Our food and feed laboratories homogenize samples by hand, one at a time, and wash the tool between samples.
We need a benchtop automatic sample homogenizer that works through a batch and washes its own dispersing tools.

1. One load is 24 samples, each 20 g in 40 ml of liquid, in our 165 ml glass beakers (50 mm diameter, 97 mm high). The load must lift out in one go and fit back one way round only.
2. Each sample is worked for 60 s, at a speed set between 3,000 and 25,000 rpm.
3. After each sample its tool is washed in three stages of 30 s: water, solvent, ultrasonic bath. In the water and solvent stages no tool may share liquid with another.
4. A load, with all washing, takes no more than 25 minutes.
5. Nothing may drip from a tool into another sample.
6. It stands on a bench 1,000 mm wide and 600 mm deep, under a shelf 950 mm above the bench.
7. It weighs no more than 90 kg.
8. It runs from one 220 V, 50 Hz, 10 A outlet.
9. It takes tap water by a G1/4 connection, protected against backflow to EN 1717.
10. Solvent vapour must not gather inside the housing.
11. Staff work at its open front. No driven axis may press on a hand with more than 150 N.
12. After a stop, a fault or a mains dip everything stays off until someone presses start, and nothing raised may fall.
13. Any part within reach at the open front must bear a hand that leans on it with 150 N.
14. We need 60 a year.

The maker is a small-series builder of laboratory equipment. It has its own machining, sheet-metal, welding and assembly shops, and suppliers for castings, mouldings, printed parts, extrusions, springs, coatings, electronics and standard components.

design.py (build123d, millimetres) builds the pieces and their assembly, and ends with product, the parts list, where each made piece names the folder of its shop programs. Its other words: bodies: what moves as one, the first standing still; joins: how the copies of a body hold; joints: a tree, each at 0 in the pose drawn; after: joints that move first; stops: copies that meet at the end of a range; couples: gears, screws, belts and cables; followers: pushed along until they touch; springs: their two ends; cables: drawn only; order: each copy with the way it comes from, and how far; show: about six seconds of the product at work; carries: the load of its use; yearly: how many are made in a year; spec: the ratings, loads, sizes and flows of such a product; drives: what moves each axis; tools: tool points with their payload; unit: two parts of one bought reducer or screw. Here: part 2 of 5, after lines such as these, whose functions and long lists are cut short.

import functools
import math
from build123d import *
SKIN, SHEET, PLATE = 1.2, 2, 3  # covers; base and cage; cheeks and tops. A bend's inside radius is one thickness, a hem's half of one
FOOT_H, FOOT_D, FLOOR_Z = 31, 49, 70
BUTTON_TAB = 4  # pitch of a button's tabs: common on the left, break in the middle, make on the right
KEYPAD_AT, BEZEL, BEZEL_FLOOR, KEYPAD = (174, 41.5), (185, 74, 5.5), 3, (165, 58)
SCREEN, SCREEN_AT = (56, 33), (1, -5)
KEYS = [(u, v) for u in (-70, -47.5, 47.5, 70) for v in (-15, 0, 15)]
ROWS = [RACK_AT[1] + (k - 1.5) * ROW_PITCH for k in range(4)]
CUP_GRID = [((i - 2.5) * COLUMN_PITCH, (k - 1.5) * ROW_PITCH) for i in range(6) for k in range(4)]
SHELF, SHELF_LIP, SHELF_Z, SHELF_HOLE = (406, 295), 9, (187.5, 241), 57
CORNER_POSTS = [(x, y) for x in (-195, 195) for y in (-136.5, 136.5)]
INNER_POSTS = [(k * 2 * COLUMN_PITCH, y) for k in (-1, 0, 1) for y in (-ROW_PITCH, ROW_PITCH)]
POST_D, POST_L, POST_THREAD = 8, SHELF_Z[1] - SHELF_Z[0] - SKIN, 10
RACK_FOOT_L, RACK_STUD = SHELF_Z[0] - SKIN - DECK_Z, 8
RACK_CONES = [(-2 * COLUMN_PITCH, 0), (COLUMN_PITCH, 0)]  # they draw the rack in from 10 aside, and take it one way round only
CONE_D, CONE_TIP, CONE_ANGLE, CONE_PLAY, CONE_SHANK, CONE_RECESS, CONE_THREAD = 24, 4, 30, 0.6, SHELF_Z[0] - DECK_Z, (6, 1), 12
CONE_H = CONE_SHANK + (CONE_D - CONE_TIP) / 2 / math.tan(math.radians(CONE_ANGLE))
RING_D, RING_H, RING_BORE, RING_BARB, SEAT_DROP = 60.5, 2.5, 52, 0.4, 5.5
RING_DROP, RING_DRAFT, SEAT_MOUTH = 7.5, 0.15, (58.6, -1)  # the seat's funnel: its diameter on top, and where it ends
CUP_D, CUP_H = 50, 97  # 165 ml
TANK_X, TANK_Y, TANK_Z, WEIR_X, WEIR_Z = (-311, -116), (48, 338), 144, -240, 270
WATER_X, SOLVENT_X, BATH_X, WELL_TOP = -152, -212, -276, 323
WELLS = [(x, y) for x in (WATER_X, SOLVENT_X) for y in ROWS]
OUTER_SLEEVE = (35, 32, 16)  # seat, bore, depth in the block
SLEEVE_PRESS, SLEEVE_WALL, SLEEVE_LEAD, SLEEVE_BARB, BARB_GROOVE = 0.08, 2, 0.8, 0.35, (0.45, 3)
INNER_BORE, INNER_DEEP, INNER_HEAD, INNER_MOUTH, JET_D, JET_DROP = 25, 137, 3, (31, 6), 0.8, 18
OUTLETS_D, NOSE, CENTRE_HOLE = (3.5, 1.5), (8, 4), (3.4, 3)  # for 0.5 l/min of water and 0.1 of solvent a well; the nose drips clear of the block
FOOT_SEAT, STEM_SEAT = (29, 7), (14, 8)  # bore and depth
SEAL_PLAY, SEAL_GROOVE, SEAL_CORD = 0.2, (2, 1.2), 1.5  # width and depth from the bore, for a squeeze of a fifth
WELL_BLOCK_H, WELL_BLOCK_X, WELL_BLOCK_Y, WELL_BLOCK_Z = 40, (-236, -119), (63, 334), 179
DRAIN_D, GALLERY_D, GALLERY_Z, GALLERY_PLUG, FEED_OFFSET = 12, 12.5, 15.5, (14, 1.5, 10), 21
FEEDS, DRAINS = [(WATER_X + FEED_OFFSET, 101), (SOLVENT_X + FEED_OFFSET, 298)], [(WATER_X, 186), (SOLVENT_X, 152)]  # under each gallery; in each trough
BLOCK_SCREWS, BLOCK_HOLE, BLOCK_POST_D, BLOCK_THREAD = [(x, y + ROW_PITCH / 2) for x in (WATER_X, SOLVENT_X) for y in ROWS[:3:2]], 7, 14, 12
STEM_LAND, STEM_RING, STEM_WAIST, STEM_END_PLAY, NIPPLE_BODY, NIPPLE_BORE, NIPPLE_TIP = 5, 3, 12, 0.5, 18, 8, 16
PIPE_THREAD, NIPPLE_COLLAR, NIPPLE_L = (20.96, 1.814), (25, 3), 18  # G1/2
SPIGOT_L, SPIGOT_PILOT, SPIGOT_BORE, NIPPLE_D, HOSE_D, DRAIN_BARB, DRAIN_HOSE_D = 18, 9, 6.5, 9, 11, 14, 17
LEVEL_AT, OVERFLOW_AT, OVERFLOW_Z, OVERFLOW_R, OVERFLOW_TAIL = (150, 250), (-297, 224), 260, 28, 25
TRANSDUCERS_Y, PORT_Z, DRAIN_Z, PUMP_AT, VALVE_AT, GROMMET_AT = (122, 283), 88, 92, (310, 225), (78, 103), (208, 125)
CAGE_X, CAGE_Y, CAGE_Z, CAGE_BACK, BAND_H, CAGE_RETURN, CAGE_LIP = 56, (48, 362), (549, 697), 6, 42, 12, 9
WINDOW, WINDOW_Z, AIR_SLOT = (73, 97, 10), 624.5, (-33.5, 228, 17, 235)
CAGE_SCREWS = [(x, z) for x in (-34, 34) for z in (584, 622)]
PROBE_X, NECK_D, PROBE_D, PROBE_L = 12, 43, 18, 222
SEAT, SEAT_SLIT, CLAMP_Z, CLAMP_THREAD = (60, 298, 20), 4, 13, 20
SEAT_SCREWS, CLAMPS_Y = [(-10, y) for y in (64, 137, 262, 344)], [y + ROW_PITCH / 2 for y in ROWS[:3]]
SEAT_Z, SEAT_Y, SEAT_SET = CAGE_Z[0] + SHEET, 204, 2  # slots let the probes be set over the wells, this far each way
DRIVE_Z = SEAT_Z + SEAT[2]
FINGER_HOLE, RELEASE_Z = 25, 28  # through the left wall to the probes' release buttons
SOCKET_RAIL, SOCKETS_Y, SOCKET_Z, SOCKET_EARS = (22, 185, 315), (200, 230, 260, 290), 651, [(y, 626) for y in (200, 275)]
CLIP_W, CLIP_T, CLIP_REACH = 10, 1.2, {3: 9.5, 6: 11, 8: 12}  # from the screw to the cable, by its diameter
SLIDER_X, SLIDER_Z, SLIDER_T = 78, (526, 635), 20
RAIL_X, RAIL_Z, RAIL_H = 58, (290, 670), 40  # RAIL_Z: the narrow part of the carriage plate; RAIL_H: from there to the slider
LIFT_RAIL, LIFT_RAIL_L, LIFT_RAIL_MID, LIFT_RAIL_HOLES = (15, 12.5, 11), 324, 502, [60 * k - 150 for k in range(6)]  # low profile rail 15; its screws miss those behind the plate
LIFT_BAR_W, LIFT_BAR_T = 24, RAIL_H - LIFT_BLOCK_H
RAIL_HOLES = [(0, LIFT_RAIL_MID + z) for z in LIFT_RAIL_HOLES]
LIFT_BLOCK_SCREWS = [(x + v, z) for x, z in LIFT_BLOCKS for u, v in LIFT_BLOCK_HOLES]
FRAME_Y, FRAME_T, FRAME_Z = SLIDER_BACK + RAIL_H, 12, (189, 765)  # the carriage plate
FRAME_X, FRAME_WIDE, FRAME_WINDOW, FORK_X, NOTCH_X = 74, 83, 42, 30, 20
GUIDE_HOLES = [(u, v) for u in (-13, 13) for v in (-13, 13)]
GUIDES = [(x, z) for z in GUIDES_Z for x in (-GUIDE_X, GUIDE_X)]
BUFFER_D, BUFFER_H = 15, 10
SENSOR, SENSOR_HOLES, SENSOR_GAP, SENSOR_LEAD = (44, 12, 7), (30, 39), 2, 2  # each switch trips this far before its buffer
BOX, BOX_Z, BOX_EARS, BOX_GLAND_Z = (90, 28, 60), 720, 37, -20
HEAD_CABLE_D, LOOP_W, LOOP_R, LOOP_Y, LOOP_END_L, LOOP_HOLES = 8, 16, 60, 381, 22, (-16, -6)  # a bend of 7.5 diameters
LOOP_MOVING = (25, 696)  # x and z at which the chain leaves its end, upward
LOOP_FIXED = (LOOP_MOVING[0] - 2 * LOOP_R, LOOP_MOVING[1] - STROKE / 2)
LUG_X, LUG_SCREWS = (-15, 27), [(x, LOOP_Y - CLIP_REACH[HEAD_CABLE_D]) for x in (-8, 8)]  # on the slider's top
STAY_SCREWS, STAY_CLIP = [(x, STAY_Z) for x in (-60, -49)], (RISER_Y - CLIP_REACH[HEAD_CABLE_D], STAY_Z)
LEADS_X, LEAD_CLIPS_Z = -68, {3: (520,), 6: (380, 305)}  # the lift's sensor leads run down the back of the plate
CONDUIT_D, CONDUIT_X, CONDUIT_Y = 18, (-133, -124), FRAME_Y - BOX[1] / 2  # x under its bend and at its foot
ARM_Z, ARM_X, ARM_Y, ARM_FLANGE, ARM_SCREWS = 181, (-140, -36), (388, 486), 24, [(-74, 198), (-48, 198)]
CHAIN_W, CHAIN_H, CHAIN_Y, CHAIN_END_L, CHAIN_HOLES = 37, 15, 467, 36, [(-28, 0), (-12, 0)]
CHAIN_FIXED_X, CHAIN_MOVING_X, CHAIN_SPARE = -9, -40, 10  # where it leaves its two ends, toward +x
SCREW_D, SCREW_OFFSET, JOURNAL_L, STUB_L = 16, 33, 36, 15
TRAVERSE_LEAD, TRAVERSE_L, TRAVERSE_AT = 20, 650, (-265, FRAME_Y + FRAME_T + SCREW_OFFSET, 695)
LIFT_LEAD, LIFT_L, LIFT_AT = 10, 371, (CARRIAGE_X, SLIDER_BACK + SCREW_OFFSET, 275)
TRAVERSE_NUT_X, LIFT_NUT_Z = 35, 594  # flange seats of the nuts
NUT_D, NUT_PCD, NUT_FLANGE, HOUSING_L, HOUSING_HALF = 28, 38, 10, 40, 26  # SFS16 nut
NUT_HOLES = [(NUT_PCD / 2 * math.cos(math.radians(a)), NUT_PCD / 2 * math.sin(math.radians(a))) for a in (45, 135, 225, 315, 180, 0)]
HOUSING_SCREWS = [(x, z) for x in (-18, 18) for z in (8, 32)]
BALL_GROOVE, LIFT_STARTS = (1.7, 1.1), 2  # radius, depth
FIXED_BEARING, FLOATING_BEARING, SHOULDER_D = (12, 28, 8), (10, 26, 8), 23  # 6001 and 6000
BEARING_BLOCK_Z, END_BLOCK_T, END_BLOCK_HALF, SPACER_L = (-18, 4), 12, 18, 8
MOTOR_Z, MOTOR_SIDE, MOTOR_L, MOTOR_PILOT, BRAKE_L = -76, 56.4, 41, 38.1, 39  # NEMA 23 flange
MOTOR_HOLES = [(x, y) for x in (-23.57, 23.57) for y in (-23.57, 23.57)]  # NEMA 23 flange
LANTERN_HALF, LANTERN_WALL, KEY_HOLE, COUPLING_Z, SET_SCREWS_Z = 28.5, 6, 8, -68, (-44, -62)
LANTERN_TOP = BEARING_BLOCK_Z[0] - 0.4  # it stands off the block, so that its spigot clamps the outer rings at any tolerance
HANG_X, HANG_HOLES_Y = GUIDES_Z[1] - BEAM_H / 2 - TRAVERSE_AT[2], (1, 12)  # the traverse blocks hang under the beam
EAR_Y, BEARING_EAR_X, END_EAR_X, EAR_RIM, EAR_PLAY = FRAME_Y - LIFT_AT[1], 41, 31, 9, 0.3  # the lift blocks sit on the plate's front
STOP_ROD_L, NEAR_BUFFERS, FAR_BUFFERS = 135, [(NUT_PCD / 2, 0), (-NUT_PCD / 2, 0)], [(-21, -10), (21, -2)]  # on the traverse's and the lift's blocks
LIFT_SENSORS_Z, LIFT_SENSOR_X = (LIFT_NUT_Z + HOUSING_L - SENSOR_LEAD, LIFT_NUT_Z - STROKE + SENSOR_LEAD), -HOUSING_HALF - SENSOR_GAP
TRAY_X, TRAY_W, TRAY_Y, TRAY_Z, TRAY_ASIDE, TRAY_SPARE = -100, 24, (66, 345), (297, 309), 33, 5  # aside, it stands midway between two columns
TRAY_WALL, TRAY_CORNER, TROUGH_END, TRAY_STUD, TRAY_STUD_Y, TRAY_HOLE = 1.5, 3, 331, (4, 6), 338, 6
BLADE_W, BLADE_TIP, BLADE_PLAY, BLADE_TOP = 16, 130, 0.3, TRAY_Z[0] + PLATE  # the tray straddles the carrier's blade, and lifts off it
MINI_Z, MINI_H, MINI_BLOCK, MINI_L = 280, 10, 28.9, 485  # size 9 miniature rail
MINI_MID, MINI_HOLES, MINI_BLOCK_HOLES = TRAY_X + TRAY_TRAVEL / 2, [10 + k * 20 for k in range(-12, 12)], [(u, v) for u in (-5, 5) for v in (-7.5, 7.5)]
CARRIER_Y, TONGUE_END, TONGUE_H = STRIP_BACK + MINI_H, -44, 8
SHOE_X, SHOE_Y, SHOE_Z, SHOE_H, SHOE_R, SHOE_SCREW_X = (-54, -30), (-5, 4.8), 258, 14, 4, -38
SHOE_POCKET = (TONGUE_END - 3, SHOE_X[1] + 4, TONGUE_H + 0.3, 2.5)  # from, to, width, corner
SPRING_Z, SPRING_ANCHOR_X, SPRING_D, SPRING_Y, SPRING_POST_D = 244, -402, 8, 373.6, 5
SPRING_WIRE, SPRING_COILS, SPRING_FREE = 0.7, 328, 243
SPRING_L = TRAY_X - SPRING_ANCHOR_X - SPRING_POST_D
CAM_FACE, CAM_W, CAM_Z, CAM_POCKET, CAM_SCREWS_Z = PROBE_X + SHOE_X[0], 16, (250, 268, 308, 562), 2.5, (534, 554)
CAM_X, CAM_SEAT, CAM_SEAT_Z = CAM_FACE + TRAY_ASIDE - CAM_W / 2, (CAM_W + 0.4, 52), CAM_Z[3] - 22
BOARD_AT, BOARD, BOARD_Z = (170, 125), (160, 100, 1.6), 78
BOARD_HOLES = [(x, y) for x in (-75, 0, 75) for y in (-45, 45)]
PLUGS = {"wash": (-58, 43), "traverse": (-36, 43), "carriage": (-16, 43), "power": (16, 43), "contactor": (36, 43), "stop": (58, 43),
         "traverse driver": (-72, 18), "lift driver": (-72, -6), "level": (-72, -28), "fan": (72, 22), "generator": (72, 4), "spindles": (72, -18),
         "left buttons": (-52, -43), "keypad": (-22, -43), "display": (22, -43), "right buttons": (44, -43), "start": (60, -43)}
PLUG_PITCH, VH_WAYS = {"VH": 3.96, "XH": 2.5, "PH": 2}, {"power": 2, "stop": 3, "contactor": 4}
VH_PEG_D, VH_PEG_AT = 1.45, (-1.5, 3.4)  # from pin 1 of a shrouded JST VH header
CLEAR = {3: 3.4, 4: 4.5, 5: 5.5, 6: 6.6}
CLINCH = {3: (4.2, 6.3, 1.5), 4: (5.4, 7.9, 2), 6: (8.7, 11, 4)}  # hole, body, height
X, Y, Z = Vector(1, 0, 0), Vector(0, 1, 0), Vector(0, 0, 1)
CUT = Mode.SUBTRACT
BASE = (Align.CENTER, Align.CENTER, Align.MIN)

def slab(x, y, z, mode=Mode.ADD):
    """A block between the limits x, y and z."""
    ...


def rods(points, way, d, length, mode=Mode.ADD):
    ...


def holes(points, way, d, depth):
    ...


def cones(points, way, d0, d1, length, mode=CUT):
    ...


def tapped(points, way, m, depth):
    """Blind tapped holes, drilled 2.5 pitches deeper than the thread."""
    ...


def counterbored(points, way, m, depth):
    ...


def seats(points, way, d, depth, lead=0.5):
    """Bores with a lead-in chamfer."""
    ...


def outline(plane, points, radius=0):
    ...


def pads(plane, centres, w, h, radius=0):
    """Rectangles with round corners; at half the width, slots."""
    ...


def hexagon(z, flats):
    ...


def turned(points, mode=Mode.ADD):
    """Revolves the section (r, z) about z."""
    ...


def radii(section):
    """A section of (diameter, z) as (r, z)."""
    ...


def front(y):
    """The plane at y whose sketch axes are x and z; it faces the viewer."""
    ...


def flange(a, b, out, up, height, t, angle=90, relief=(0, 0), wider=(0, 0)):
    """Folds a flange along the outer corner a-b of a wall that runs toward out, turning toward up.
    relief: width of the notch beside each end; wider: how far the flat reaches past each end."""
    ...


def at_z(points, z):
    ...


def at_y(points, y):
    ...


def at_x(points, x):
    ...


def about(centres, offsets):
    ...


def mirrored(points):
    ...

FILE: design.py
def down_pipe(mouth):
    """From the axis of its upright leg; its tail points at the cabinet's left wall."""
    with BuildPart() as pipe:
        with BuildLine(Plane.XZ) as path:
            FilletPolyline((0, mouth), (0, DRAIN_Z), (-OVERFLOW_R - OVERFLOW_TAIL, DRAIN_Z), radius=OVERFLOW_R)
        with BuildSketch(Plane.XY.offset(mouth)):
            Circle(DRAIN_BARB / 2)
            Circle(DRAIN_D / 2, mode=CUT)
        sweep(path=path.line)
    return pipe.part


def make_overflow_pipe():
    return down_pipe(OVERFLOW_Z)


def make_drain_pipe():  # flush with a trough's floor
    return down_pipe(TANK_Z + SKIN)


def seal_groove(bore, z):
    """For an O-ring that seals in this bore; z is its middle."""
    width, deep = SEAL_GROOVE
    turned([(bore / 2 - deep, z - width / 2), (bore / 2, z - width / 2), (bore / 2, z + width / 2), (bore / 2 - deep, z + width / 2)], CUT)


NIPPLE_RELIEF = (18.2, 3)


def make_nipple():  # welded into the tank's floor: a feed stem stands in its socket, and a G1/2 fitting screws on below
    (collar, high), (relief, wide), d = NIPPLE_COLLAR, NIPPLE_RELIEF, PIPE_THREAD[0]
    with BuildPart() as nipple:
        turned(radii([(NIPPLE_BORE, NIPPLE_TIP), (NIPPLE_BODY, NIPPLE_TIP), (NIPPLE_BODY, 0), (collar, 0), (collar, -high), (relief, -high), (relief, -high - wide), (d, -high - wide),
                      (d, 1.2 - NIPPLE_L), (d - 2.4, -NIPPLE_L), (NIPPLE_BORE, -NIPPLE_L)]))
        seats([(0, 0, NIPPLE_TIP)], -Z, *STEM_SEAT, SLEEVE_LEAD)
    return nipple.part


STEM_Z, STEM_D = TANK_Z + NIPPLE_TIP - STEM_SEAT[1], STEM_SEAT[0] - SEAL_PLAY
STEM_L = WELL_BLOCK_Z + STEM_SEAT[1] - STEM_END_PLAY - STEM_Z
STEM_END = [(STEM_D - 1.2, 0), (STEM_D, 1), (STEM_D, STEM_LAND), (STEM_WAIST, STEM_LAND + 2)]  # diameter, z
STEM_SECTION, STEM_RINGS = STEM_END + [(d, STEM_L - z) for d, z in STEM_END[::-1]], (STEM_RING, STEM_L - STEM_RING)


def make_feed_stem():  # its short lands let it tilt between nipple and block
    with BuildPart() as stem:
        turned(radii([(SPIGOT_BORE, 0), *STEM_SECTION, (SPIGOT_BORE, STEM_L)]))
        for z in STEM_RINGS:
            seal_groove(STEM_SEAT[0], z)
    return stem.part


BLOCK_POST_L = WELL_BLOCK_Z - TANK_Z


def make_block_post():  # its pilot is welded into the tank's floor
    with BuildPart() as post:
        turned(radii([(0, 0), (SPIGOT_PILOT, 0), (SPIGOT_PILOT, SKIN), (BLOCK_POST_D, SKIN), (BLOCK_POST_D, BLOCK_POST_L - 0.3), (BLOCK_POST_D - 0.6, BLOCK_POST_L), (0, BLOCK_POST_L)]))
        tapped([(0, 0, BLOCK_POST_L)], -Z, 5, BLOCK_THREAD)
    return post.part


GALLERIES = [(x, GALLERY_Z) for x, y in FEEDS]


def make_well_block():  # each row's feed gallery is drilled through and plugged, and breaks into the ring round each inner sleeve
    (seat, bore, depth), (plug, _, long) = OUTER_SLEEVE, GALLERY_PLUG
    with BuildPart() as block:
        extrude(pads(Plane.XY, [(sum(WELL_BLOCK_X) / 2, sum(WELL_BLOCK_Y) / 2)], WELL_BLOCK_X[1] - WELL_BLOCK_X[0], WELL_BLOCK_Y[1] - WELL_BLOCK_Y[0], 6), WELL_BLOCK_H)
        seats(at_z(WELLS, WELL_BLOCK_H), -Z, seat, depth)
        holes(at_z(WELLS, WELL_BLOCK_H - depth), Z, seat + 2 * BARB_GROOVE[0], BARB_GROOVE[1])
        holes(at_z(WELLS, FOOT_SEAT[1]), Z, bore, WELL_BLOCK_H)
        seats(at_z(WELLS, FOOT_SEAT[1]), -Z, *FOOT_SEAT, SLEEVE_LEAD)
        seats(at_z(FEEDS, 0), Z, *STEM_SEAT, SLEEVE_LEAD)
        holes(at_z(FEEDS, 0), Z, NIPPLE_BORE, GALLERY_Z)
        holes(at_y(GALLERIES, WELL_BLOCK_Y[0]), Y, GALLERY_D, WELL_BLOCK_Y[1] - WELL_BLOCK_Y[0])
        for y, way in zip(WELL_BLOCK_Y, (Y, -Y)):
            holes(at_y(GALLERIES, y), way, plug, long + 2)
        holes(at_z(BLOCK_SCREWS, 0), Z, BLOCK_HOLE, WELL_BLOCK_H)
    return block.part


OUTER_Z = WELL_BLOCK_Z + WELL_BLOCK_H - OUTER_SLEEVE[2]
OUTER_L, INNER_L = WELL_TOP - INNER_HEAD - OUTER_Z, WELL_TOP - WELL_BLOCK_Z + NOSE[1]
OUTER_D, INNER_D = OUTER_SLEEVE[1] + 2 * SLEEVE_WALL, FOOT_SEAT[0] - SEAL_PLAY
INNER_RING, FOOT_RING = INNER_L - 9, NOSE[1] + FOOT_SEAT[1] / 2


def sleeve_foot(seat, bore, depth):
    """The end that is turned to seal in the block, with the barb that snaps into its groove: diameter, z."""
    d, barb, ledge = seat + SLEEVE_PRESS, seat + 2 * SLEEVE_BARB, BARB_GROOVE[1] - 0.2
    return [(d - 0.8, 0), (barb, 1.6), (barb, ledge), (d, ledge), (d, depth + 1), (OUTER_D, depth + 2)]


def make_outer_sleeve():
    bore = OUTER_SLEEVE[1]
    with BuildPart() as tube:
        turned(radii([(bore, 0), *sleeve_foot(*OUTER_SLEEVE), (OUTER_D, OUTER_L), (bore + 2 * SLEEVE_LEAD, OUTER_L), (bore, OUTER_L - 2 * SLEEVE_LEAD)]))
    return tube.part


INNER_SECTION = [(NOSE[0], 0), (INNER_D - 1.2, NOSE[1]), (INNER_D, NOSE[1] + 1), (INNER_D, INNER_RING - 6), (OUTER_SLEEVE[1] - SEAL_PLAY, INNER_RING - 4),
                 (OUTER_SLEEVE[1] - SEAL_PLAY, INNER_L - INNER_HEAD), (OUTER_D, INNER_L - INNER_HEAD)]  # diameter, z
JET_WAYS = [X, Y, -X, -Y]


def inner_sleeve(outlet):
    """It pulls out by its head for cleaning; its funnel takes a probe that is 6 off."""
    floor, (mouth, funnel) = INNER_L - INNER_DEEP, INNER_MOUTH
    with BuildPart() as tube:
        turned(radii([(outlet, 0), *INNER_SECTION, (OUTER_D, INNER_L), (mouth, INNER_L), (INNER_BORE, INNER_L - funnel), (INNER_BORE, floor), (outlet, floor - 0.3 * (INNER_BORE - outlet))]))
        cones([(0, 0, 0)], Z, CENTRE_HOLE[0], 0, CENTRE_HOLE[1])
        seal_groove(FOOT_SEAT[0], FOOT_RING)
        seal_groove(OUTER_SLEEVE[1], INNER_RING)
        for way in JET_WAYS:
            holes([(0, 0, INNER_L - JET_DROP)], way, JET_D, INNER_D)
    return tube.part


def make_inner_sleeve():
    return inner_sleeve(OUTLETS_D[0])


def make_solvent_sleeve():
    return inner_sleeve(OUTLETS_D[1])


# ---------------------------------------------------------------- rack
def make_rack_shelf():
    x, y, inset = SHELF[0] / 2, SHELF[1] / 2, 8
    with BuildPart() as shelf:
        slab((-x, x), (-y, y), (-SKIN, 0))
        for side in (-1, 1):
            flange((inset - x, side * y, 0), (x - inset, side * y, 0), Y * side, -Z, SHELF_LIP, SKIN, relief=(inset, inset))
            flange((side * x, inset - y, 0), (side * x, y - inset, 0), X * side, -Z, SHELF_LIP, SKIN, relief=(inset, inset))
        holes(at_z(CUP_GRID, 0), -Z, SHELF_HOLE, SKIN)
        holes(at_z(CORNER_POSTS + INNER_POSTS, 0), -Z, CLEAR[4], SKIN)
        holes(at_z(RACK_CONES, 0), -Z, CONE_D + CONE_PLAY, SKIN)
    return shelf.part


def make_rack_post():
    with BuildPart() as post:
        Cylinder(POST_D / 2, POST_L, align=BASE)
        chamfer(post.edges().filter_by(GeomType.CIRCLE), 0.3)
        tapped([(0, 0, 0)], Z, 4, POST_THREAD)
        tapped([(0, 0, POST_L)], -Z, 4, POST_THREAD)
    return post.part


def make_rack_foot():
    r, top = POST_D / 2, RACK_FOOT_L
    with BuildPart() as foot:
        turned([(0, 0), (r - 0.5, 0), (r, 0.5), (r, top), (1.5, top), (1.5, top + 1.6), (2, top + 1.6), (2, top + RACK_STUD - 0.5), (1.5, top + RACK_STUD), (0, top + RACK_STUD)])
    return foot.part


def make_rack_cone():  # its recess clears the flange of the weld stud
    with BuildPart() as cone:
        turned(radii([(0, 0), (CONE_D, 0), (CONE_D, CONE_SHANK), (CONE_TIP, CONE_H), (0, CONE_H)]))
        holes([(0, 0, 0)], Z, *CONE_RECESS)
        cones([(0, 0, CONE_RECESS[1])], Z, CONE_RECESS[0], 0, 0.3 * CONE_RECESS[0])
        tapped([(0, 0, 0)], Z, 4, CONE_THREAD)
    return cone.part


def ring_section():
    """From the top of the flange, down over the barb that snaps under the shelf."""
    r, neck = RING_D / 2, SHELF_HOLE / 2 - 0.1
    return [(r - 0.6, RING_H), (r - 0.05, RING_H - 0.8), (r, 0), (neck, 0), (neck, -SKIN - 0.1), (neck + 0.1 + RING_BARB, -SKIN - 0.4), (neck - 0.2, -4), (neck - 0.3, -RING_DROP)]


def make_cup_ring():
    top = RING_BORE / 2 + RING_DRAFT
    with BuildPart() as ring:
        turned([*ring_section(), (RING_BORE / 2, -RING_DROP), (top, RING_H - 0.8), (top + 0.8, RING_H)])
    return ring.part


def make_cup_seat():
    with BuildPart() as seat:
        turned([*ring_section(), (19.9, -RING_DROP), (20, -SEAT_DROP), (RING_BORE / 2, -SEAT_DROP), (RING_BORE / 2 + RING_DRAFT, SEAT_MOUTH[1]), (SEAT_MOUTH[0] / 2, RING_H)])
    return seat.part


def make_cup():
    with BuildPart() as cup:
        Cylinder(CUP_D / 2, CUP_H, align=BASE)
        fillet(cup.edges().sort_by(Axis.Z)[0], 2)
        holes([(0, 0, 2.5)], Z, CUP_D - 3, CUP_H)
    return cup.part


# ---------------------------------------------------------------- carriage and screw drives
LIFT_END_Z = LIFT_AT[2] + LIFT_L + FLOATING_BEARING[2] / 2
BEARING_EARS = mirrored([(BEARING_EAR_X, LIFT_AT[2] + sum(BEARING_BLOCK_Z) / 2)])
END_EARS = mirrored([(END_EAR_X, LIFT_END_Z)])
TRAVERSE_HOUSING_SCREWS = [(TRAVERSE_NUT_X + z, TRAVERSE_AT[2] + x) for x, z in HOUSING_SCREWS]
LIFT_HOUSING_SCREWS = about([(0, LIFT_NUT_Z)], HOUSING_SCREWS)
RAIL_SCREWS = about([(-RAIL_X, 0), (RAIL_X, 0)], RAIL_HOLES)
LIFT_SENSOR_SCREWS = [(LIFT_SENSOR_X - u, z) for z in LIFT_SENSORS_Z for u in SENSOR_HOLES]
BOX_SCREWS = [(0, BOX_Z - BOX_EARS), (0, BOX_Z + BOX_EARS)]
LEAD_WAY_AT, LEAD_WAY_D = (LEADS_X, 266), 16
LEAD_CLIP_SCREWS = {d: [(LEADS_X + CLIP_REACH[d], z) for z in heights] for d, heights in LEAD_CLIPS_Z.items()}
PLATE_THREADS = RAIL_SCREWS + BOX_SCREWS + ARM_SCREWS + STAY_SCREWS + LEAD_CLIP_SCREWS[3] + LEAD_CLIP_SCREWS[6]


def carriage_plate_outline():
    low, high = RAIL_Z[0] - 6, RAIL_Z[1]
    half = [(NOTCH_X, LIFT_END_Z + 11), (NOTCH_X, LIFT_END_Z - 11), (FRAME_WINDOW, LIFT_END_Z - 11), (FRAME_WINDOW, low), (FORK_X, low), (FORK_X, FRAME_Z[0]),
            (FRAME_WIDE, FRAME_Z[0]), (FRAME_WIDE, low - 10), (FRAME_X, low), (FRAME_X, high), (FRAME_WIDE, high + 10), (FRAME_WIDE, FRAME_Z[1])]
    return outline(front(FRAME_T), half + [(-x, z) for x, z in half[::-1]], 4)


def make_carriage_plate():  # an open frame behind the two rails, faced on both sides
    with BuildPart() as plate:
        extrude(carriage_plate_outline(), FRAME_T, -Y)
        counterbored(at_y(about(GUIDES, GUIDE_HOLES), 0), Y, 4, FRAME_T)
        counterbored(at_y(TRAVERSE_HOUSING_SCREWS, 0), Y, 5, FRAME_T)
        for points, d in ((PLATE_THREADS, 4), (LIFT_SENSOR_SCREWS, 3), (BEARING_EARS, CLEAR[6]), (END_EARS, CLEAR[5]), ([LEAD_WAY_AT], LEAD_WAY_D)):
            holes(at_y(points, 0), Y, d, FRAME_T)
    return plate.part


CHAIN_SCREWS = about([(CHAIN_MOVING_X, CHAIN_Y)], CHAIN_HOLES)


def make_chain_arm():  # it carries the conduit's foot and the drag chain's moving end
    (left, right), (near, far), face = ARM_X, ARM_Y, FRAME_Y - SHEET
    step, back = -FRAME_WIDE - 3, CHAIN_MOVING_X - CHAIN_END_L - 4
    with BuildPart() as arm:
        extrude(outline(Plane.XY.offset(ARM_Z), [(left, near), (step, near), (step, face), (right, face), (right, far), (back, far), (left, far + left - back)]), SHEET, Z)
        flange((-FRAME_WIDE, face, ARM_Z), (right, face, ARM_Z), -Y, Z, ARM_FLANGE, SHEET, relief=(3, 0))
        holes(at_y(ARM_SCREWS, face), Y, CLEAR[4], SHEET)
        holes([(CONDUIT_X[1], CONDUIT_Y, ARM_Z)], Z, 20.5, SHEET)  # for a conduit fitting M20
        holes(at_z(CHAIN_SCREWS, ARM_Z), Z, CLINCH[4][0], SHEET)
    return arm.part


LUG_FACE, STAY_FACE = (x + CHAIN_H / 2 for x, z in (LOOP_MOVING, LOOP_FIXED))  # the chain's ends lie on them
LOOP_SIDES = (LOOP_Y - LOOP_W / 2, LOOP_Y + LOOP_W / 2)
LUG_THREADS, STAY_THREADS = ([(LOOP_Y, z + v) for v in LOOP_HOLES] for x, z in (LOOP_MOVING, LOOP_FIXED))
LUG_SEATS, LUG_DEEP = [(x, y - CAGE_Y[1], SLIDER_Z[1]) for x, y in LUG_SCREWS], 11


def make_chain_lug():  # on the slider; it carries the lift chain's moving end
    (near, far), (left, step), right, top = LOOP_SIDES, LUG_X, LUG_FACE + SHEET, SLIDER_Z[1]
    with BuildPart() as lug:
        extrude(outline(Plane.XY.offset(top), [(left, CAGE_Y[1] + 1), (step, CAGE_Y[1] + 1), (step, near), (right, near), (right, far), (left, far)]), SHEET, Z)
        flange((right, near, top), (right, far, top), X, Z, LOOP_MOVING[1] - top, SHEET)
        holes(at_z(LUG_SCREWS, top), Z, CLEAR[4], SHEET)
        holes(at_x(LUG_THREADS, LUG_FACE), X, 3, SHEET)
    return lug.part


def make_chain_stay():  # from the carriage plate's back round its left edge; it carries the lift chain's fixed end
    back, height = FRAME_Y + FRAME_T + SHEET, (LOOP_FIXED[1] - LOOP_END_L, LOOP_FIXED[1])
    with BuildPart() as stay:
        slab((STAY_FACE, -FRAME_WINDOW), (back - SHEET, back), height)
        flange(*[(STAY_FACE, back, z) for z in height], -X, -Y, back - LOOP_SIDES[0], SHEET)
        holes(at_y(STAY_SCREWS, back), -Y, CLEAR[4], SHEET)
        for points, d in ((STAY_THREADS, 3), ([STAY_CLIP], 4)):
            holes(at_x(points, STAY_FACE), X, d, SHEET)
    return stay.part


def make_slider():
    with BuildPart() as slider:
        extrude(pads(front(SLIDER_T), [(0, sum(SLIDER_Z) / 2)], 2 * SLIDER_X, SLIDER_Z[1] - SLIDER_Z[0], 2), SLIDER_T)
        counterbored(at_y(LIFT_HOUSING_SCREWS, 0), Y, 5, SLIDER_T)
        counterbored(at_y(LIFT_BLOCK_SCREWS, 0), Y, 4, SLIDER_T)
        holes(at_y(CAGE_SCREWS, 0), Y, 6, SLIDER_T)
        extrude(pads(front(SLIDER_T), [(CAM_X, CAM_SEAT_Z)], *CAM_SEAT, 4), CAM_POCKET, mode=CUT)  # locates the cam
        tapped([(CAM_X, SLIDER_T - CAM_POCKET, z) for z in CAM_SCREWS_Z], -Y, 4, 9)
        tapped(LUG_SEATS, -Z, 4, LUG_DEEP)
    return slider.part


def make_lift_bar():  # between the carriage plate, at y = 0, and a lift rail
    with BuildPart() as bar:
        slab((-LIFT_BAR_W / 2, LIFT_BAR_W / 2), (-LIFT_BAR_T, 0), (-LIFT_RAIL_L / 2, LIFT_RAIL_L / 2))
        holes([(0, -LIFT_BAR_T, z) for z in LIFT_RAIL_HOLES], Y, CLEAR[4], LIFT_BAR_T)
    return bar.part


def make_nut_housing():
    with BuildPart() as housing:
        extrude(pads(Plane.XY, [(0, (HOUSING_HALF - SCREW_OFFSET) / 2)], 2 * HOUSING_HALF, HOUSING_HALF + SCREW_OFFSET, 2), HOUSING_L)
        seats([(0, 0, 0)], Z, NUT_D, HOUSING_L)
        tapped(at_z(NUT_HOLES[:5], 0), Z, 5, 12)
        tapped(at_y(HOUSING_SCREWS, -SCREW_OFFSET), Y, 5, 12)
    return housing.part


def bearing_block(x, buffer):
    """Carries the pair of fixed bearings and a buffer; x: its two ends."""
    low, high = BEARING_BLOCK_Z
    with BuildPart() as block:
        extrude(pads(Plane.XY.offset(low), [(sum(x) / 2, 0)], x[1] - x[0], 2 * LANTERN_HALF, 2), high - low)
        seats([(0, 0, low)], Z, FIXED_BEARING[1], -low)
        holes([(0, 0, low)], Z, SHOULDER_D, high - low)
        tapped(at_z(MOTOR_HOLES, low), Z, 5, 14)
        holes(at_z([buffer], low), Z, 4, high - low)
    return block.part


def end_block(x, buffer):
    """The floating bearing slides in its bore."""
    low = (FLOATING_BEARING[2] - END_BLOCK_T) / 2
    with BuildPart() as block:
        extrude(pads(Plane.XY.offset(low), [(sum(x) / 2, 0)], x[1] - x[0], 2 * END_BLOCK_HALF, 2), END_BLOCK_T)
        seats([(0, 0, low)], Z, FLOATING_BEARING[1], END_BLOCK_T)
        holes(at_z([buffer], low), Z, 4, END_BLOCK_T)
    return block.part


def make_traverse_bearing_block():
    with BuildPart() as block:
        add(bearing_block((-HANG_X, LANTERN_HALF), NEAR_BUFFERS[0]))
        tapped([(-HANG_X, y, sum(BEARING_BLOCK_Z) / 2) for y in HANG_HOLES_Y], X, 5, 11.5)
    return block.part


def make_traverse_end_block():
    with BuildPart() as block:
        add(end_block((-HANG_X, END_BLOCK_HALF), FAR_BUFFERS[0]))
        tapped([(-HANG_X, y, FLOATING_BEARING[2] / 2) for y in HANG_HOLES_Y], X, 5, 11.5)
    return block.part


def make_lift_bearing_block():
    half = BEARING_EAR_X + EAR_RIM
    with BuildPart() as block:
        add(bearing_block((-half, half), NEAR_BUFFERS[1]))
        for side in (-1, 1):
            slab((side * (FORK_X - EAR_PLAY), side * half), (EAR_Y, LANTERN_HALF), BEARING_BLOCK_Z, CUT)
        tapped([(side * BEARING_EAR_X, EAR_Y, sum(BEARING_BLOCK_Z) / 2) for side in (-1, 1)], -Y, 6, 15)
    return block.part


def make_lift_end_block():
    half = END_EAR_X + EAR_RIM
    with BuildPart() as block:
        add(end_block((-half, half), FAR_BUFFERS[1]))
        for side in (-1, 1):
            slab((side * (NOTCH_X - EAR_PLAY), side * half), (EAR_Y, END_BLOCK_HALF), (-END_BLOCK_T, END_BLOCK_T), CUT)
        tapped([(side * END_EAR_X, EAR_Y, FLOATING_BEARING[2] / 2) for side in (-1, 1)], -Y, 5, 10)
    return block.part


def make_lantern():  # centres the motor and clamps the bearings' outer rings
    length = LANTERN_TOP - MOTOR_Z
    with BuildPart() as lantern:
        extrude(pads(Plane.XY.offset(MOTOR_Z), [(0, 0)], 2 * LANTERN_HALF, 2 * LANTERN_HALF, 2), length)
        rods([(0, 0, LANTERN_TOP)], Z, FIXED_BEARING[1] - 0.1, -LANTERN_TOP - 2 * FIXED_BEARING[2])
        seats([(0, 0, MOTOR_Z)], Z, MOTOR_PILOT + 0.1, length - LANTERN_WALL)
        holes([(0, 0, MOTOR_Z)], Z, SHOULDER_D, -MOTOR_Z)
        holes(at_z(MOTOR_HOLES, MOTOR_Z), Z, CLEAR[5], length)
        holes([(0, -LANTERN_HALF, z) for z in SET_SCREWS_Z], Y, KEY_HOLE, LANTERN_HALF)
    return lantern.part


SPACER_D = (12.1, 17)


def make_bearing_spacer():
    with BuildPart() as spacer:
        Cylinder(SPACER_D[1] / 2, SPACER_L, align=BASE)
        chamfer(spacer.edges().filter_by(GeomType.CIRCLE), 0.3)
        holes([(0, 0, 0)], Z, SPACER_D[0], SPACER_L)
    return spacer.part


# ---------------------------------------------------------------- head
CAGE_INSIDE = (CAGE_Y[0] + CAGE_RETURN, CAGE_Y[1] - CAGE_BACK)

def make_cage_front():
    with BuildPart() as wall:
        slab((-CAGE_X, CAGE_X), (CAGE_Y[0], CAGE_Y[0] + SHEET), CAGE_Z)
        for side in (-1, 1):
            flange((side * CAGE_X, CAGE_Y[0], CAGE_Z[0]), (side * CAGE_X, CAGE_Y[0], CAGE_Z[1]), X * side, Y, CAGE_RETURN, SHEET)
        extrude(pads(front(CAGE_Y[0]), [(0, WINDOW_Z)], *WINDOW), -SHEET, mode=CUT)
    return wall.part


def make_cage_floor():
    """The floor with the left wall and the lip on the right."""
    low = CAGE_Z[0]
    with BuildPart() as floor:
        slab((-CAGE_X, CAGE_X), CAGE_INSIDE, (low, low + SHEET))
        for side, height in ((-1, CAGE_Z[1] - low), (1, CAGE_LIP)):
            flange((side * CAGE_X, CAGE_INSIDE[0], low), (side * CAGE_X, CAGE_INSIDE[1], low), X * side, Z, height, SHEET)
        slab((3 * SHEET - CAGE_X, CAGE_X - 3 * SHEET), (CAGE_Y[0] + SHEET, CAGE_INSIDE[0]), (low, low + SHEET))
        holes([(PROBE_X, y, low) for y in ROWS], Z, PROBE_D + 6, SHEET)
        extrude(pads(Plane.XY.offset(low), SEAT_SCREWS, CLEAR[5], CLEAR[5] + 2 * SEAT_SET, CLEAR[5] / 2), SHEET, mode=CUT)
        extrude(pads(Plane.XY.offset(low), [AIR_SLOT[:2]], *AIR_SLOT[2:], AIR_SLOT[2] / 2), SHEET, mode=CUT)
        holes(at_x(SOCKET_EARS, -CAGE_X), X, CLINCH[4][0], SHEET)
        holes([(-CAGE_X, y, DRIVE_Z + RELEASE_Z) for y in CLAMPS_Y], X, FINGER_HOLE, SHEET)
    return floor.part


def make_cage_band():
    with BuildPart() as band:
        slab((CAGE_X - SHEET, CAGE_X), CAGE_INSIDE, (CAGE_Z[1] - BAND_H, CAGE_Z[1]))
    return band.part


def make_cage_back():
    with BuildPart() as back:
        slab((-CAGE_X, CAGE_X), (CAGE_INSIDE[1], CAGE_Y[1]), CAGE_Z)
        holes(at_y(CAGE_SCREWS, CAGE_INSIDE[1]), Y, CLEAR[6], CAGE_BACK)
    return back.part


def make_drive_seat():  # one slit bar clamps all four necks
    side = PROBE_X + SEAT[0] / 2
    with BuildPart() as seat:
        extrude(pads(Plane.XY, [(PROBE_X, SEAT_Y)], *SEAT[:2], 3), SEAT[2])
        seats([(PROBE_X, y, SEAT[2]) for y in ROWS], -Z, NECK_D, SEAT[2])
        slab((PROBE_X - SEAT_SLIT / 2, PROBE_X + SEAT_SLIT / 2), (ROWS[0], ROWS[-1]), (0, SEAT[2]), CUT)
        counterbored([(side, y, CLAMP_Z) for y in CLAMPS_Y], -X, 6, SEAT[0] / 2)
        tapped([(PROBE_X, y, CLAMP_Z) for y in CLAMPS_Y], -X, 6, CLAMP_THREAD)
        tapped(at_z(SEAT_SCREWS, 0), Z, 5, 12)
    return seat.part


# ---------------------------------------------------------------- drip tray
def make_tray_cam():
    right, left = CAM_X + CAM_W / 2, CAM_X - CAM_W / 2
    shape = [(CAM_FACE - 14, CAM_Z[0]), (CAM_FACE, CAM_Z[0]), (CAM_FACE, CAM_Z[1]), (right, CAM_Z[2]), (right, CAM_Z[3]), (left, CAM_Z[3]), (left, CAM_Z[2] + 6), (CAM_FACE - 14, CAM_Z[1] + 6)]
    with BuildPart() as cam:
        extrude(outline(front(PLATE), shape, 2), PLATE, -Y)
        holes([(CAM_X, 0, z) for z in CAM_SCREWS_Z], Y, CLEAR[4], PLATE)
    return cam.part


TROUGH = (TRAY_W - 2 * TRAY_WALL, TRAY_Y[0] + TRAY_WALL, TROUGH_END, 4)  # width, from, to, corner
SADDLE = (BLADE_W + BLADE_PLAY, BLADE_TIP - 4, TRAY_Y[1] + 4, 3.5)


def make_drip_tray():  # one piece without a seam
    with BuildPart() as tray:
        extrude(pads(Plane.XY.offset(TRAY_Z[0]), [(0, sum(TRAY_Y) / 2)], TRAY_W, TRAY_Y[1] - TRAY_Y[0], TRAY_CORNER), TRAY_Z[1] - TRAY_Z[0])
        for (wide, start, end, corner), low, high in ((TROUGH, BLADE_TOP + TRAY_WALL, TRAY_Z[1]), (SADDLE, TRAY_Z[0], BLADE_TOP)):
            extrude(pads(Plane.XY.offset(low), [(0, (start + end) / 2)], wide, end - start, corner), high - low, mode=CUT)
        holes([(0, TRAY_STUD_Y, TRAY_Z[0])], Z, TRAY_HOLE, TRAY_Z[1] - TRAY_Z[0])
    return tray.part


def make_tray_carrier():
    half, back, root = TRAY_W / 2 + PLATE, CARRIER_Y + PLATE, SHOE_X[1] + 3
    low, high = SHOE_Z - TONGUE_H / 2, SHOE_Z + TONGUE_H / 2
    shape = [(-half, BLADE_TOP), (-half, high + 5), (root, high), (TONGUE_END, high), (TONGUE_END, low), (root, low), (-half, SPRING_Z - 7), (half, SPRING_Z - 7), (half, BLADE_TOP)]
    with BuildPart() as carrier:
        extrude(outline(front(back), shape), PLATE, -Y)
        flange((-BLADE_W / 2, back, BLADE_TOP), (BLADE_W / 2, back, BLADE_TOP), Z, -Y, back - BLADE_TIP, PLATE, relief=(half - BLADE_W / 2,) * 2)
        holes(at_y(about([(0, MINI_Z)], MINI_BLOCK_HOLES), back), -Y, CLEAR[3], PLATE)
        holes(at_y([(SHOE_SCREW_X, SHOE_Z), (0, SPRING_Z)], back), -Y, 3, PLATE)
    return carrier.part


def make_cam_shoe():  # its nose is three times as wide as the cam; y from the carrier's face
    start, end, wide, corner = SHOE_POCKET
    with BuildPart() as shoe:
        extrude(pads(front(SHOE_Y[1]), [(sum(SHOE_X) / 2, 0)], SHOE_X[1] - SHOE_X[0], SHOE_H, SHOE_R), SHOE_Y[1] - SHOE_Y[0])
        extrude(pads(front(SHOE_Y[1]), [((start + end) / 2, 0)], end - start, wide, corner), SHOE_Y[1], mode=CUT)
        holes([(SHOE_SCREW_X, 0, 0)], -Y, CLEAR[3], -SHOE_Y[0])
    return shoe.part


def make_tray_spring():
    return ring(SPRING_D - 2 * SPRING_WIRE, SPRING_D, SPRING_L)


def make_controller_board():
    with BuildPart() as board:
        Box(*BOARD, align=BASE)
        holes(at_z(BOARD_HOLES, 0), Z, 3.2, BOARD[2])
        first_pins = [(PLUGS[name][0] - (ways - 1) * PLUG_PITCH["VH"] / 2, PLUGS[name][1]) for name, ways in VH_WAYS.items()]
        holes(at_z(about(first_pins, [VH_PEG_AT]), 0), Z, VH_PEG_D, BOARD[2])
    return board.part


# ---------------------------------------------------------------- bought: the disperser, z from the underside of its collar, its controls toward +x
SHELL_ROWS = [(25, -44, 32, 32), (37, -49, 34, 33), (70, -50, 35.5, 33), (110, -50, 36, 33), (156, -50, 36, 33)]  # z, back, front, half width
HOOD_ROWS = [(132, -50.6, 54, 33.7), (160, -50.8, 47, 33.7), (195, -51, 32, 33.4), (226, -50.6, 17, 32.5)]
HOOD_SEAM = [(-56, 152), (-28, 146), (-1, 136.5), (2, 136), (4, 138), (6, 144), (8, 146), (50, 146)]  # x, z
SPINE_SEAM = [(-28, 160), (-28, 50), (-4, 41.5), (4, 40), (50, 40)]
HOOD_CROWN = [(50, 218), (-12, 218), (-30, 217), (-56, 212)]
TOWER_BACK, TOWER_TOP, TOWER_HALF, FACE_LEAN, FACE_T, KNOB_V = -4, 242, 29, 8, 8.5, -51
FACE_X = 20
FACE = Plane((FACE_X, 0, TOWER_TOP), (0, 1, 0), (math.cos(math.radians(FACE_LEAN)), 0, math.sin(math.radians(FACE_LEAN))))
MOTOR_ROOM, DRIVE_BEARINGS_Z, CORD_TOP, CORD_LEAN = (56, 44, 134), (30, 148), (-29, 273), 40
STATOR_H, PIN_Z = 17, 14
ROCKER_V, CASE_SCREW_AT = -80, (20, -25, 36)


def oval(z, back, nose, half):
    """A full oval section of the housing."""
    turns = [k * math.tau / 20 for k in range(20)]
    full = lambda v: math.copysign(abs(v) ** 0.78, v)
    with BuildSketch(Plane.XY.offset(z)) as sketch:
        with BuildLine():
            Spline(*[((back + nose) / 2 + (nose - back) / 2 * full(round(math.cos(t), 9)), half * full(round(math.sin(t), 9))) for t in turns], periodic=True)
        make_face()
    return sketch.sketch


@functools.cache
def skin(rows):
    with BuildPart() as body:
        loft([oval(*row) for row in rows])
    return body.part


def keep(points):
    """Trims the housing to a side view."""
    extrude(outline(Plane.XZ, points), 50, both=True, mode=Mode.INTERSECT)


def motor_room():
    holes([(0, 0, MOTOR_ROOM[1])], Z, MOTOR_ROOM[0], MOTOR_ROOM[2] - MOTOR_ROOM[1])
    holes([(0, 0, DRIVE_BEARINGS_Z[0])], Z, 22, DRIVE_BEARINGS_Z[1] + 7 - DRIVE_BEARINGS_Z[0])


def make_drive_base():
    """The dark spine, collar and neck."""
    with BuildPart() as base:
        add(skin(tuple(SHELL_ROWS)))
        keep([(-56, 20), (50, 20), *SPINE_SEAM[:0:-1], *HOOD_SEAM[1::-1]])
        turned([(0, -SEAT[2]), (NECK_D / 2 - 0.8, -SEAT[2]), (NECK_D / 2 - 0.02, 1 - SEAT[2]), (NECK_D / 2 - 0.02, 0), (30, 0), (31.5, 1.5), (31.5, 25), (0, 25)])
        rods([(-24, -20, RELEASE_Z)], Vector(-0.35, -1, 0), 7, 11)  # the probe's release button
        holes([CASE_SCREW_AT], -Y, 4.6, 8)
        motor_room()
        holes([(0, 0, -SEAT[2])], Z, PROBE_D, SEAT[2] + DRIVE_BEARINGS_Z[0])
    return base.part


def make_drive_shell():
    with BuildPart() as shell:
        add(skin(tuple(SHELL_ROWS)))
        keep([*SPINE_SEAM[1:], *HOOD_SEAM[:0:-1]])
        motor_room()
    return shell.part


def make_drive_hood():
    foot = FACE_X + (TOWER_TOP - HOOD_SEAM[-1][1]) * math.tan(math.radians(FACE_LEAN))
    with BuildPart() as hood:
        add(skin(tuple(HOOD_ROWS)))
        keep(HOOD_SEAM + HOOD_CROWN)
        extrude(outline(Plane.XZ, [(TOWER_BACK, 160), (8, HOOD_SEAM[-1][1]), (foot, HOOD_SEAM[-1][1]), (FACE_X, TOWER_TOP), (TOWER_BACK, TOWER_TOP)]), TOWER_HALF, both=True)
        extrude(pads(FACE, [(0, -50)], 80, 120), 30, mode=CUT)
        motor_room()
    return hood.part


def make_drive_face():
    with BuildPart() as face:
        extrude(pads(FACE, [(0, -48)], 2 * TOWER_HALF + 1.2, 96, 5), FACE_T)
        fillet(face.faces().sort_by(Axis(FACE.origin, FACE.z_dir))[-1].edges(), 3)
        rods([FACE.from_local_coords((0, KNOB_V, FACE_T))], FACE.z_dir, 22, 4)
        extrude(pads(FACE.offset(FACE_T), [(0, ROCKER_V)], 26, 24, 11), 0.8)  # a rim round the rocker
        extrude(pads(FACE.offset(FACE_T), [(0, ROCKER_V)], 22, 21, 9), 0.8, mode=CUT)
        slab((0, 60), (-40, 40), (130, HOOD_SEAM[-1][1]), CUT)
    return face.part


def make_drive_knob():
    with BuildPart() as knob:
        rods([FACE.from_local_coords((0, KNOB_V, FACE_T + 4))], FACE.z_dir, 21, 7.5)
        fillet(knob.edges().filter_by(GeomType.CIRCLE).sort_by(Axis.X)[-1], 1.5)
    return knob.part


def make_drive_switch():
    with BuildPart() as rocker:
        extrude(pads(FACE.offset(FACE_T), [(0, ROCKER_V)], 14, 17, 4), 2.5)
    return rocker.part


def make_drive_screw():  # the head of the housing's screw
    with BuildPart() as head:
        rods([CASE_SCREW_AT], -Y, 4, 2)
        fillet(head.edges().sort_by(Axis.Y)[0], 0.8)
    return head.part


def make_drive_window():
    with BuildPart() as window:
        extrude(pads(FACE.offset(FACE_T), [(0, -20)], 46, 28, 3), 0.6)
    return window.part


def make_drive_vent():
    with BuildPart() as plate:
        extrude(pads(Plane.XY.offset(178), [(-43, 0)], 17, 50, 8), 22)
        add(skin(tuple(HOOD_ROWS)), mode=CUT)
    return plate.part


def make_cord_sleeve():
    path = [((-19, 216), 0, 15), ((-20, 240), 4, 14), ((-23, 260), 20, 11), (CORD_TOP, CORD_LEAN, 8.5)]  # x z, lean, diameter
    with BuildPart() as boot:
        for (x, z), lean, d in path:
            with BuildSketch(Plane((x, 0, z), (0, 1, 0), (-math.sin(math.radians(lean)), 0, math.cos(math.radians(lean))))):
                Circle(d / 2)
        loft()
        extrude(outline(Plane.XZ, HOOD_CROWN + [(-56, 200), (50, 200)]), 50, both=True, mode=CUT)
    return boot.part


def make_drive_stator():
    with BuildPart() as stator:
        turned([(19, 64), (25, 64), (25, 75), (28, 75), (28, 105), (25, 105), (25, 115), (19, 115), (19, 105), (17.5, 105), (17.5, 75), (19, 75)])
    return stator.part


def make_drive_armature():  # coupling, fan, armature and commutator on one shaft
    top = DRIVE_BEARINGS_Z[1] + 6.5
    with BuildPart() as armature:
        turned([(4.05, 9), (7.5, 9), (7.5, 28), (3.98, 28), (3.98, 48), (25, 48), (25, 57), (4, 57), (4, 66), (14, 68), (17, 75), (17, 105), (14, 112), (10, 116), (10, 132), (3.98, 132), (3.98, top), (0, top), (0, 20), (4.05, 20)])
        slab((-8, 8), (-1.3, 1.3), (9, PIN_Z + 2), CUT)
    return armature.part


def make_probe_tube():
    with BuildPart() as tube:
        low = STATOR_H - PROBE_L
        turned([(7.5, low), (PROBE_D / 2, low), (PROBE_D / 2, 6), (8, 6), (8, 1), (7.5, 1)])
        holes([(0, 0, low + 16)], Vector(1, -0.4, 0), 5, PROBE_D)  # flushing hole
    return tube.part


def make_probe_stator():
    with BuildPart() as stator:
        turned([(6.75, -PROBE_L), (8.4, -PROBE_L), (PROBE_D / 2, 2 - PROBE_L), (PROBE_D / 2, STATOR_H - PROBE_L - 0.4), (8.6, STATOR_H - PROBE_L), (6.75, STATOR_H - PROBE_L)])
        with Locations((0, 0, -PROBE_L)), PolarLocations(8, 12):
            Box(4, 1.4, 11, align=BASE, mode=CUT)
    return stator.part


def make_probe_shaft():  # with its drive pin
    with BuildPart() as shaft:
        rods([(0, 0, STATOR_H - PROBE_L - 1)], Z, 7.96, PROBE_L - STATOR_H + 20)
        rods([(-7, 0, PIN_Z)], X, 2.5, 14)
    return shaft.part


def make_probe_rotor():
    with BuildPart() as rotor:
        turned([(4.5, 0.5 - PROBE_L), (6.35, 0.5 - PROBE_L), (6.35, STATOR_H - PROBE_L - 1), (0, STATOR_H - PROBE_L - 1), (0, 11 - PROBE_L), (4.5, 11 - PROBE_L)])
        with Locations((0, 0, -PROBE_L)), PolarLocations(5.5, 4):
            Box(5, 3.5, 11, align=BASE, mode=CUT)
    return rotor.part


def make_plug():
    with BuildPart() as plug:
        turned([(0, -10), (5.5, -10), (6, -9.5), (6, 0), (8, 0), (8, 12), (7, 13), (7, 24), (4.5, 34), (0, 34)])
    return plug.part


HEAD_CABLE_Z = SLIDER_Z[1] + SHEET + CLIP_T + HEAD_CABLE_D / 2


def make_socket_rail():
    wide, start, end = SOCKET_RAIL
    with BuildPart() as rail:
        extrude(pads(Plane.YZ, [((start + end) / 2, SOCKET_Z)], end - start, 34, 4), -wide)
        extrude(pads(Plane.YZ, about(SOCKET_EARS, [(0, 4)]), 14, 22, 3), -3)
        holes(at_x(SOCKET_EARS, 0), -X, CLEAR[4], 3)
        rods([(-wide / 2, end, HEAD_CABLE_Z)], Y, 15, 8)
        holes([(-wide / 2, y, SOCKET_Z + 17) for y in SOCKETS_Y], -Z, 12, 11)
    return rail.part


# ---------------------------------------------------------------- bought: guides, screws and motors
def ring(bore, outside, width):
    with BuildPart() as part:
        Cylinder(outside / 2, width, align=BASE)
        Cylinder(bore / 2, width, align=BASE, mode=CUT)
    return part.part


def rail_section(w, h, waist, play=0):
    half = [(w / 2 + play, 0), (w / 2 + play, 0.45 * h), (waist / 2 + play, 0.58 * h), (waist / 2 + play, 0.68 * h), (w / 2 + play, 0.8 * h), (w / 2 + play, h + play)]
    return outline(Plane.YZ, half + [(-y, z) for y, z in half[::-1]])


def profile_rail(section, length, places, hole, head, sink):
    with BuildPart() as rail:
        extrude(rail_section(*section), length / 2, both=True)
        holes([(x, 0, 0) for x in places], Z, hole, section[1])
        holes([(x, 0, section[1]) for x in places], -Z, head, sink)
    return rail.part


def rail_block(section, length, steel, width, z, places, m, deep):
    with BuildPart() as block:
        slab((-steel / 2, steel / 2), (-width / 2, width / 2), z)
        slab((-length / 2, length / 2), (0.5 - width / 2, width / 2 - 0.5), (z[0], z[1] - 0.6))
        extrude(rail_section(*section, 0.03), length, both=True, mode=CUT)
        holes(at_z(places, z[1]), -Z, m, deep)
    return block.part


def ball_screw(length):
    r, end = SCREW_D / 2, length + FLOATING_BEARING[2]
    with BuildPart() as screw:
        turned([(0, -JOURNAL_L - STUB_L), (4.5, -JOURNAL_L - STUB_L), (5, 0.5 - JOURNAL_L - STUB_L), (5, -JOURNAL_L), (6, -JOURNAL_L), (6, 0), (r - 0.8, 0), (r, 0.8), (r, length - 0.8), (r - 0.8, length),
                (5, length), (5, end), (4.8, end), (4.8, end + 1.1), (5, end + 1.1), (5, end + 2.5), (4.5, end + 3), (0, end + 3)])
        slab((-5, 5), (-5, -4.5), (-JOURNAL_L - STUB_L, -JOURNAL_L - 2), CUT)  # flat for the set screw
    return screw.part


def make_lift_screw():
    radius, deep = BALL_GROOVE
    with BuildPart() as turn:
        with BuildLine() as path:
            Helix(LIFT_LEAD, LIFT_LEAD, SCREW_D / 2 + radius - deep)
        with BuildSketch(Plane.XZ):
            with Locations((SCREW_D / 2 + radius - deep, 0)):
                Circle(radius)
        sweep(path=path.line, is_frenet=True)
    with BuildPart() as screw:
        add(ball_screw(LIFT_L))
        with Locations(*[Location((0, 0, z), (0, 0, 90)) for z in range(3, LIFT_L - LIFT_LEAD - 2, LIFT_LEAD // LIFT_STARTS)]):
            add(turn.part, mode=CUT)
    return screw.part


def ball_nut(length):
    with BuildPart() as nut:
        rods([(0, 0, -NUT_FLANGE)], Z, 48, NUT_FLANGE)
        slab((-24, 24), (-20, 20), (-NUT_FLANGE, 0), Mode.INTERSECT)
        turned([(0, 0), (NUT_D / 2 - 0.01, 0), (NUT_D / 2 - 0.01, length - NUT_FLANGE - 0.8), (NUT_D / 2 - 0.8, length - NUT_FLANGE), (0, length - NUT_FLANGE)])
        holes(at_z(NUT_HOLES, -NUT_FLANGE), Z, CLEAR[5], NUT_FLANGE)
        holes([(0, 0, -NUT_FLANGE)], Z, SCREW_D, length)
    return nut.part


def stepper(brake):  # its leads leave toward -x
    with BuildPart() as motor:
        slab((-MOTOR_SIDE / 2, MOTOR_SIDE / 2), (-MOTOR_SIDE / 2, MOTOR_SIDE / 2), (-MOTOR_L, 0))
        chamfer(motor.edges().filter_by(Axis.Z), 4)
        extrude(pads(Plane.XY.offset(-5), [(1.2 * x, 1.2 * y) for x, y in MOTOR_HOLES], 19, 19, 4.8), -MOTOR_L, mode=CUT)
        rods([(0, 0, 0)], Z, MOTOR_PILOT, 1.6)
        holes(at_z(MOTOR_HOLES, 0), -Z, 5.1, 5)
        holes([(0, 0, 1.6)], -Z, 8.1, 20)
        rods([(-MOTOR_SIDE / 2, 0, 8 - MOTOR_L)], -X, 9, 3)
        if brake:
            rods([(0, 0, -MOTOR_L)], -Z, 56, BRAKE_L)
    return motor.part


def make_motor_shaft():
    with BuildPart() as shaft:
        turned([(0, -18), (4, -18), (4, 20.5), (3.5, 21), (0, 21)])
        slab((-4, 4), (-4, -3.5), (6, 21), CUT)
    return shaft.part


def make_coupling():
    with BuildPart() as coupling:
        turned([(4, 0), (12, 0), (12.5, 0.5), (12.5, 11), (11, 11), (11, 19), (12.5, 19), (12.5, 29.5), (12, 30), (5, 30), (5, 15), (4, 15)])
        holes([(0, 0, z - COUPLING_Z) for z in SET_SCREWS_Z], -Y, 4, 13)
    return coupling.part


def make_circlip():
    with BuildPart() as clip:
        add(ring(9.6, 13.4, 1))
        for side in (-1, 1):
            rods([(side * 2.4, 6.6, 0)], Z, 3.4, 1)
            holes([(side * 2.4, 6.6, 0)], Z, 1.5, 1)
        slab((-0.6, 0.6), (0, 9), (0, 1), CUT)
    return clip.part


def make_stop_rod():
    with BuildPart() as spacer:
        extrude(hexagon(0, 8), STOP_ROD_L)
        rods([(0, 0, 0)], -Z, 5, 20)
    return spacer.part


def cable_clip(d):  # its screw at the origin, its cable along y
    r, reach = d / 2 + CLIP_T, CLIP_REACH[d]
    with BuildPart() as clip:
        slab((-reach, 5), (-CLIP_W / 2, CLIP_W / 2), (0, 2 * CLIP_T))
        rods([(-reach, -CLIP_W / 2, r)], Y, 2 * r, CLIP_W)
        holes([(-reach, -CLIP_W / 2, r)], Y, d, CLIP_W)
        holes([(0, 0, 0)], Z, 4.4, 2 * CLIP_T)
    return clip.part


def make_spring_post():
    r = SPRING_POST_D / 2
    with BuildPart() as post:
        turned([(0, -PLATE), (1.5, -PLATE), (1.5, 0), (r, 0), (r, 3), (1.3, 3), (1.3, 7), (r, 7), (r, 9), (0, 9)])
        slab((-0.3, 0.3), (-r, r), (8.2, 9), CUT)
    return post.part


def make_buffer():
    with BuildPart() as buffer:
        turned([(0, -10), (2, -10), (2, 0), (BUFFER_D / 2, 0), (BUFFER_D / 2, BUFFER_H), (0, BUFFER_H)])
    return buffer.part


def make_sensor():  # its face is x = 0
    with BuildPart() as sensor:
        slab((0, SENSOR[0]), (-SENSOR[1] / 2, SENSOR[1] / 2), (0, SENSOR[2]))
        holes([(x, 0, 0) for x in SENSOR_HOLES], Z, CLEAR[3], SENSOR[2])
    return sensor.part


def make_carriage_box():  # with the conduit's fitting and the head cable's gland
    w, deep, h = BOX
    with BuildPart() as box:
        extrude(pads(front(0), [(0, 0)], w, h, 5), deep)
        extrude(pads(front(0), [(0, 0)], 16, 2 * BOX_EARS + 14, 4), 3)
        holes([(0, 0, side * BOX_EARS) for side in (-1, 1)], -Y, CLEAR[4], 3)
        rods([(-w / 2, -deep / 2, 5)], -X, 26, 30)
        rods([(-w / 2, -deep / 2, BOX_GLAND_Z)], -X, 17, 14)
        extrude(pads(Plane.XY.offset(h / 2), [(0, -deep / 2 - 2)], w - 12, deep - 6, 3), 3)  # its lid faces the hatch
    return box.part


# ---------------------------------------------------------------- bought: panel, wash and electrics
def make_foot():
    with BuildPart() as foot:
        turned([(0, 0), (FOOT_D / 2 - 1, 0), (FOOT_D / 2, 1), (FOOT_D / 2, 5), (15, 20), (12, 22), (12, FOOT_H), (5, FOOT_H), (5, FOOT_H + 22), (0, FOOT_H + 22)])
    return foot.part


def make_button_body():
    with BuildPart() as body:
        turned([(0, -26), (7, -26), (7, -15), (8, -15), (8, 0), (9, 0), (9, 1.2), (8.2, 2), (6.2, 2), (6.2, -0.5), (0, -0.5)])
        for x in (-BUTTON_TAB, 0, BUTTON_TAB):
            slab((x - 0.25, x + 0.25), (-1.4, 1.4), (-33, -26))
    return body.part


def make_button():
    with BuildPart() as button:
        rods([(0, 0, -0.5)], Z, 12.4, 5.5)
        fillet(button.edges().sort_by(Axis.Z)[-1], 1.8)
        holes([(0, 0, 5)], -Z, 2.5, 0.8)
    return button.part


def make_keypad():
    with BuildPart() as foil:
        extrude(pads(Plane.XY, [(0, 0)], KEYPAD[0] - 0.6, KEYPAD[1] - 0.6, 3.5), 0.8)
        extrude(pads(Plane.XY, [SCREEN_AT], *SCREEN, 1), 0.8, mode=CUT)
        holes([(-58.5, v, 0.8) for u, v in KEYS[:3]], -Z, 2.4, 0.5)
    return foil.part
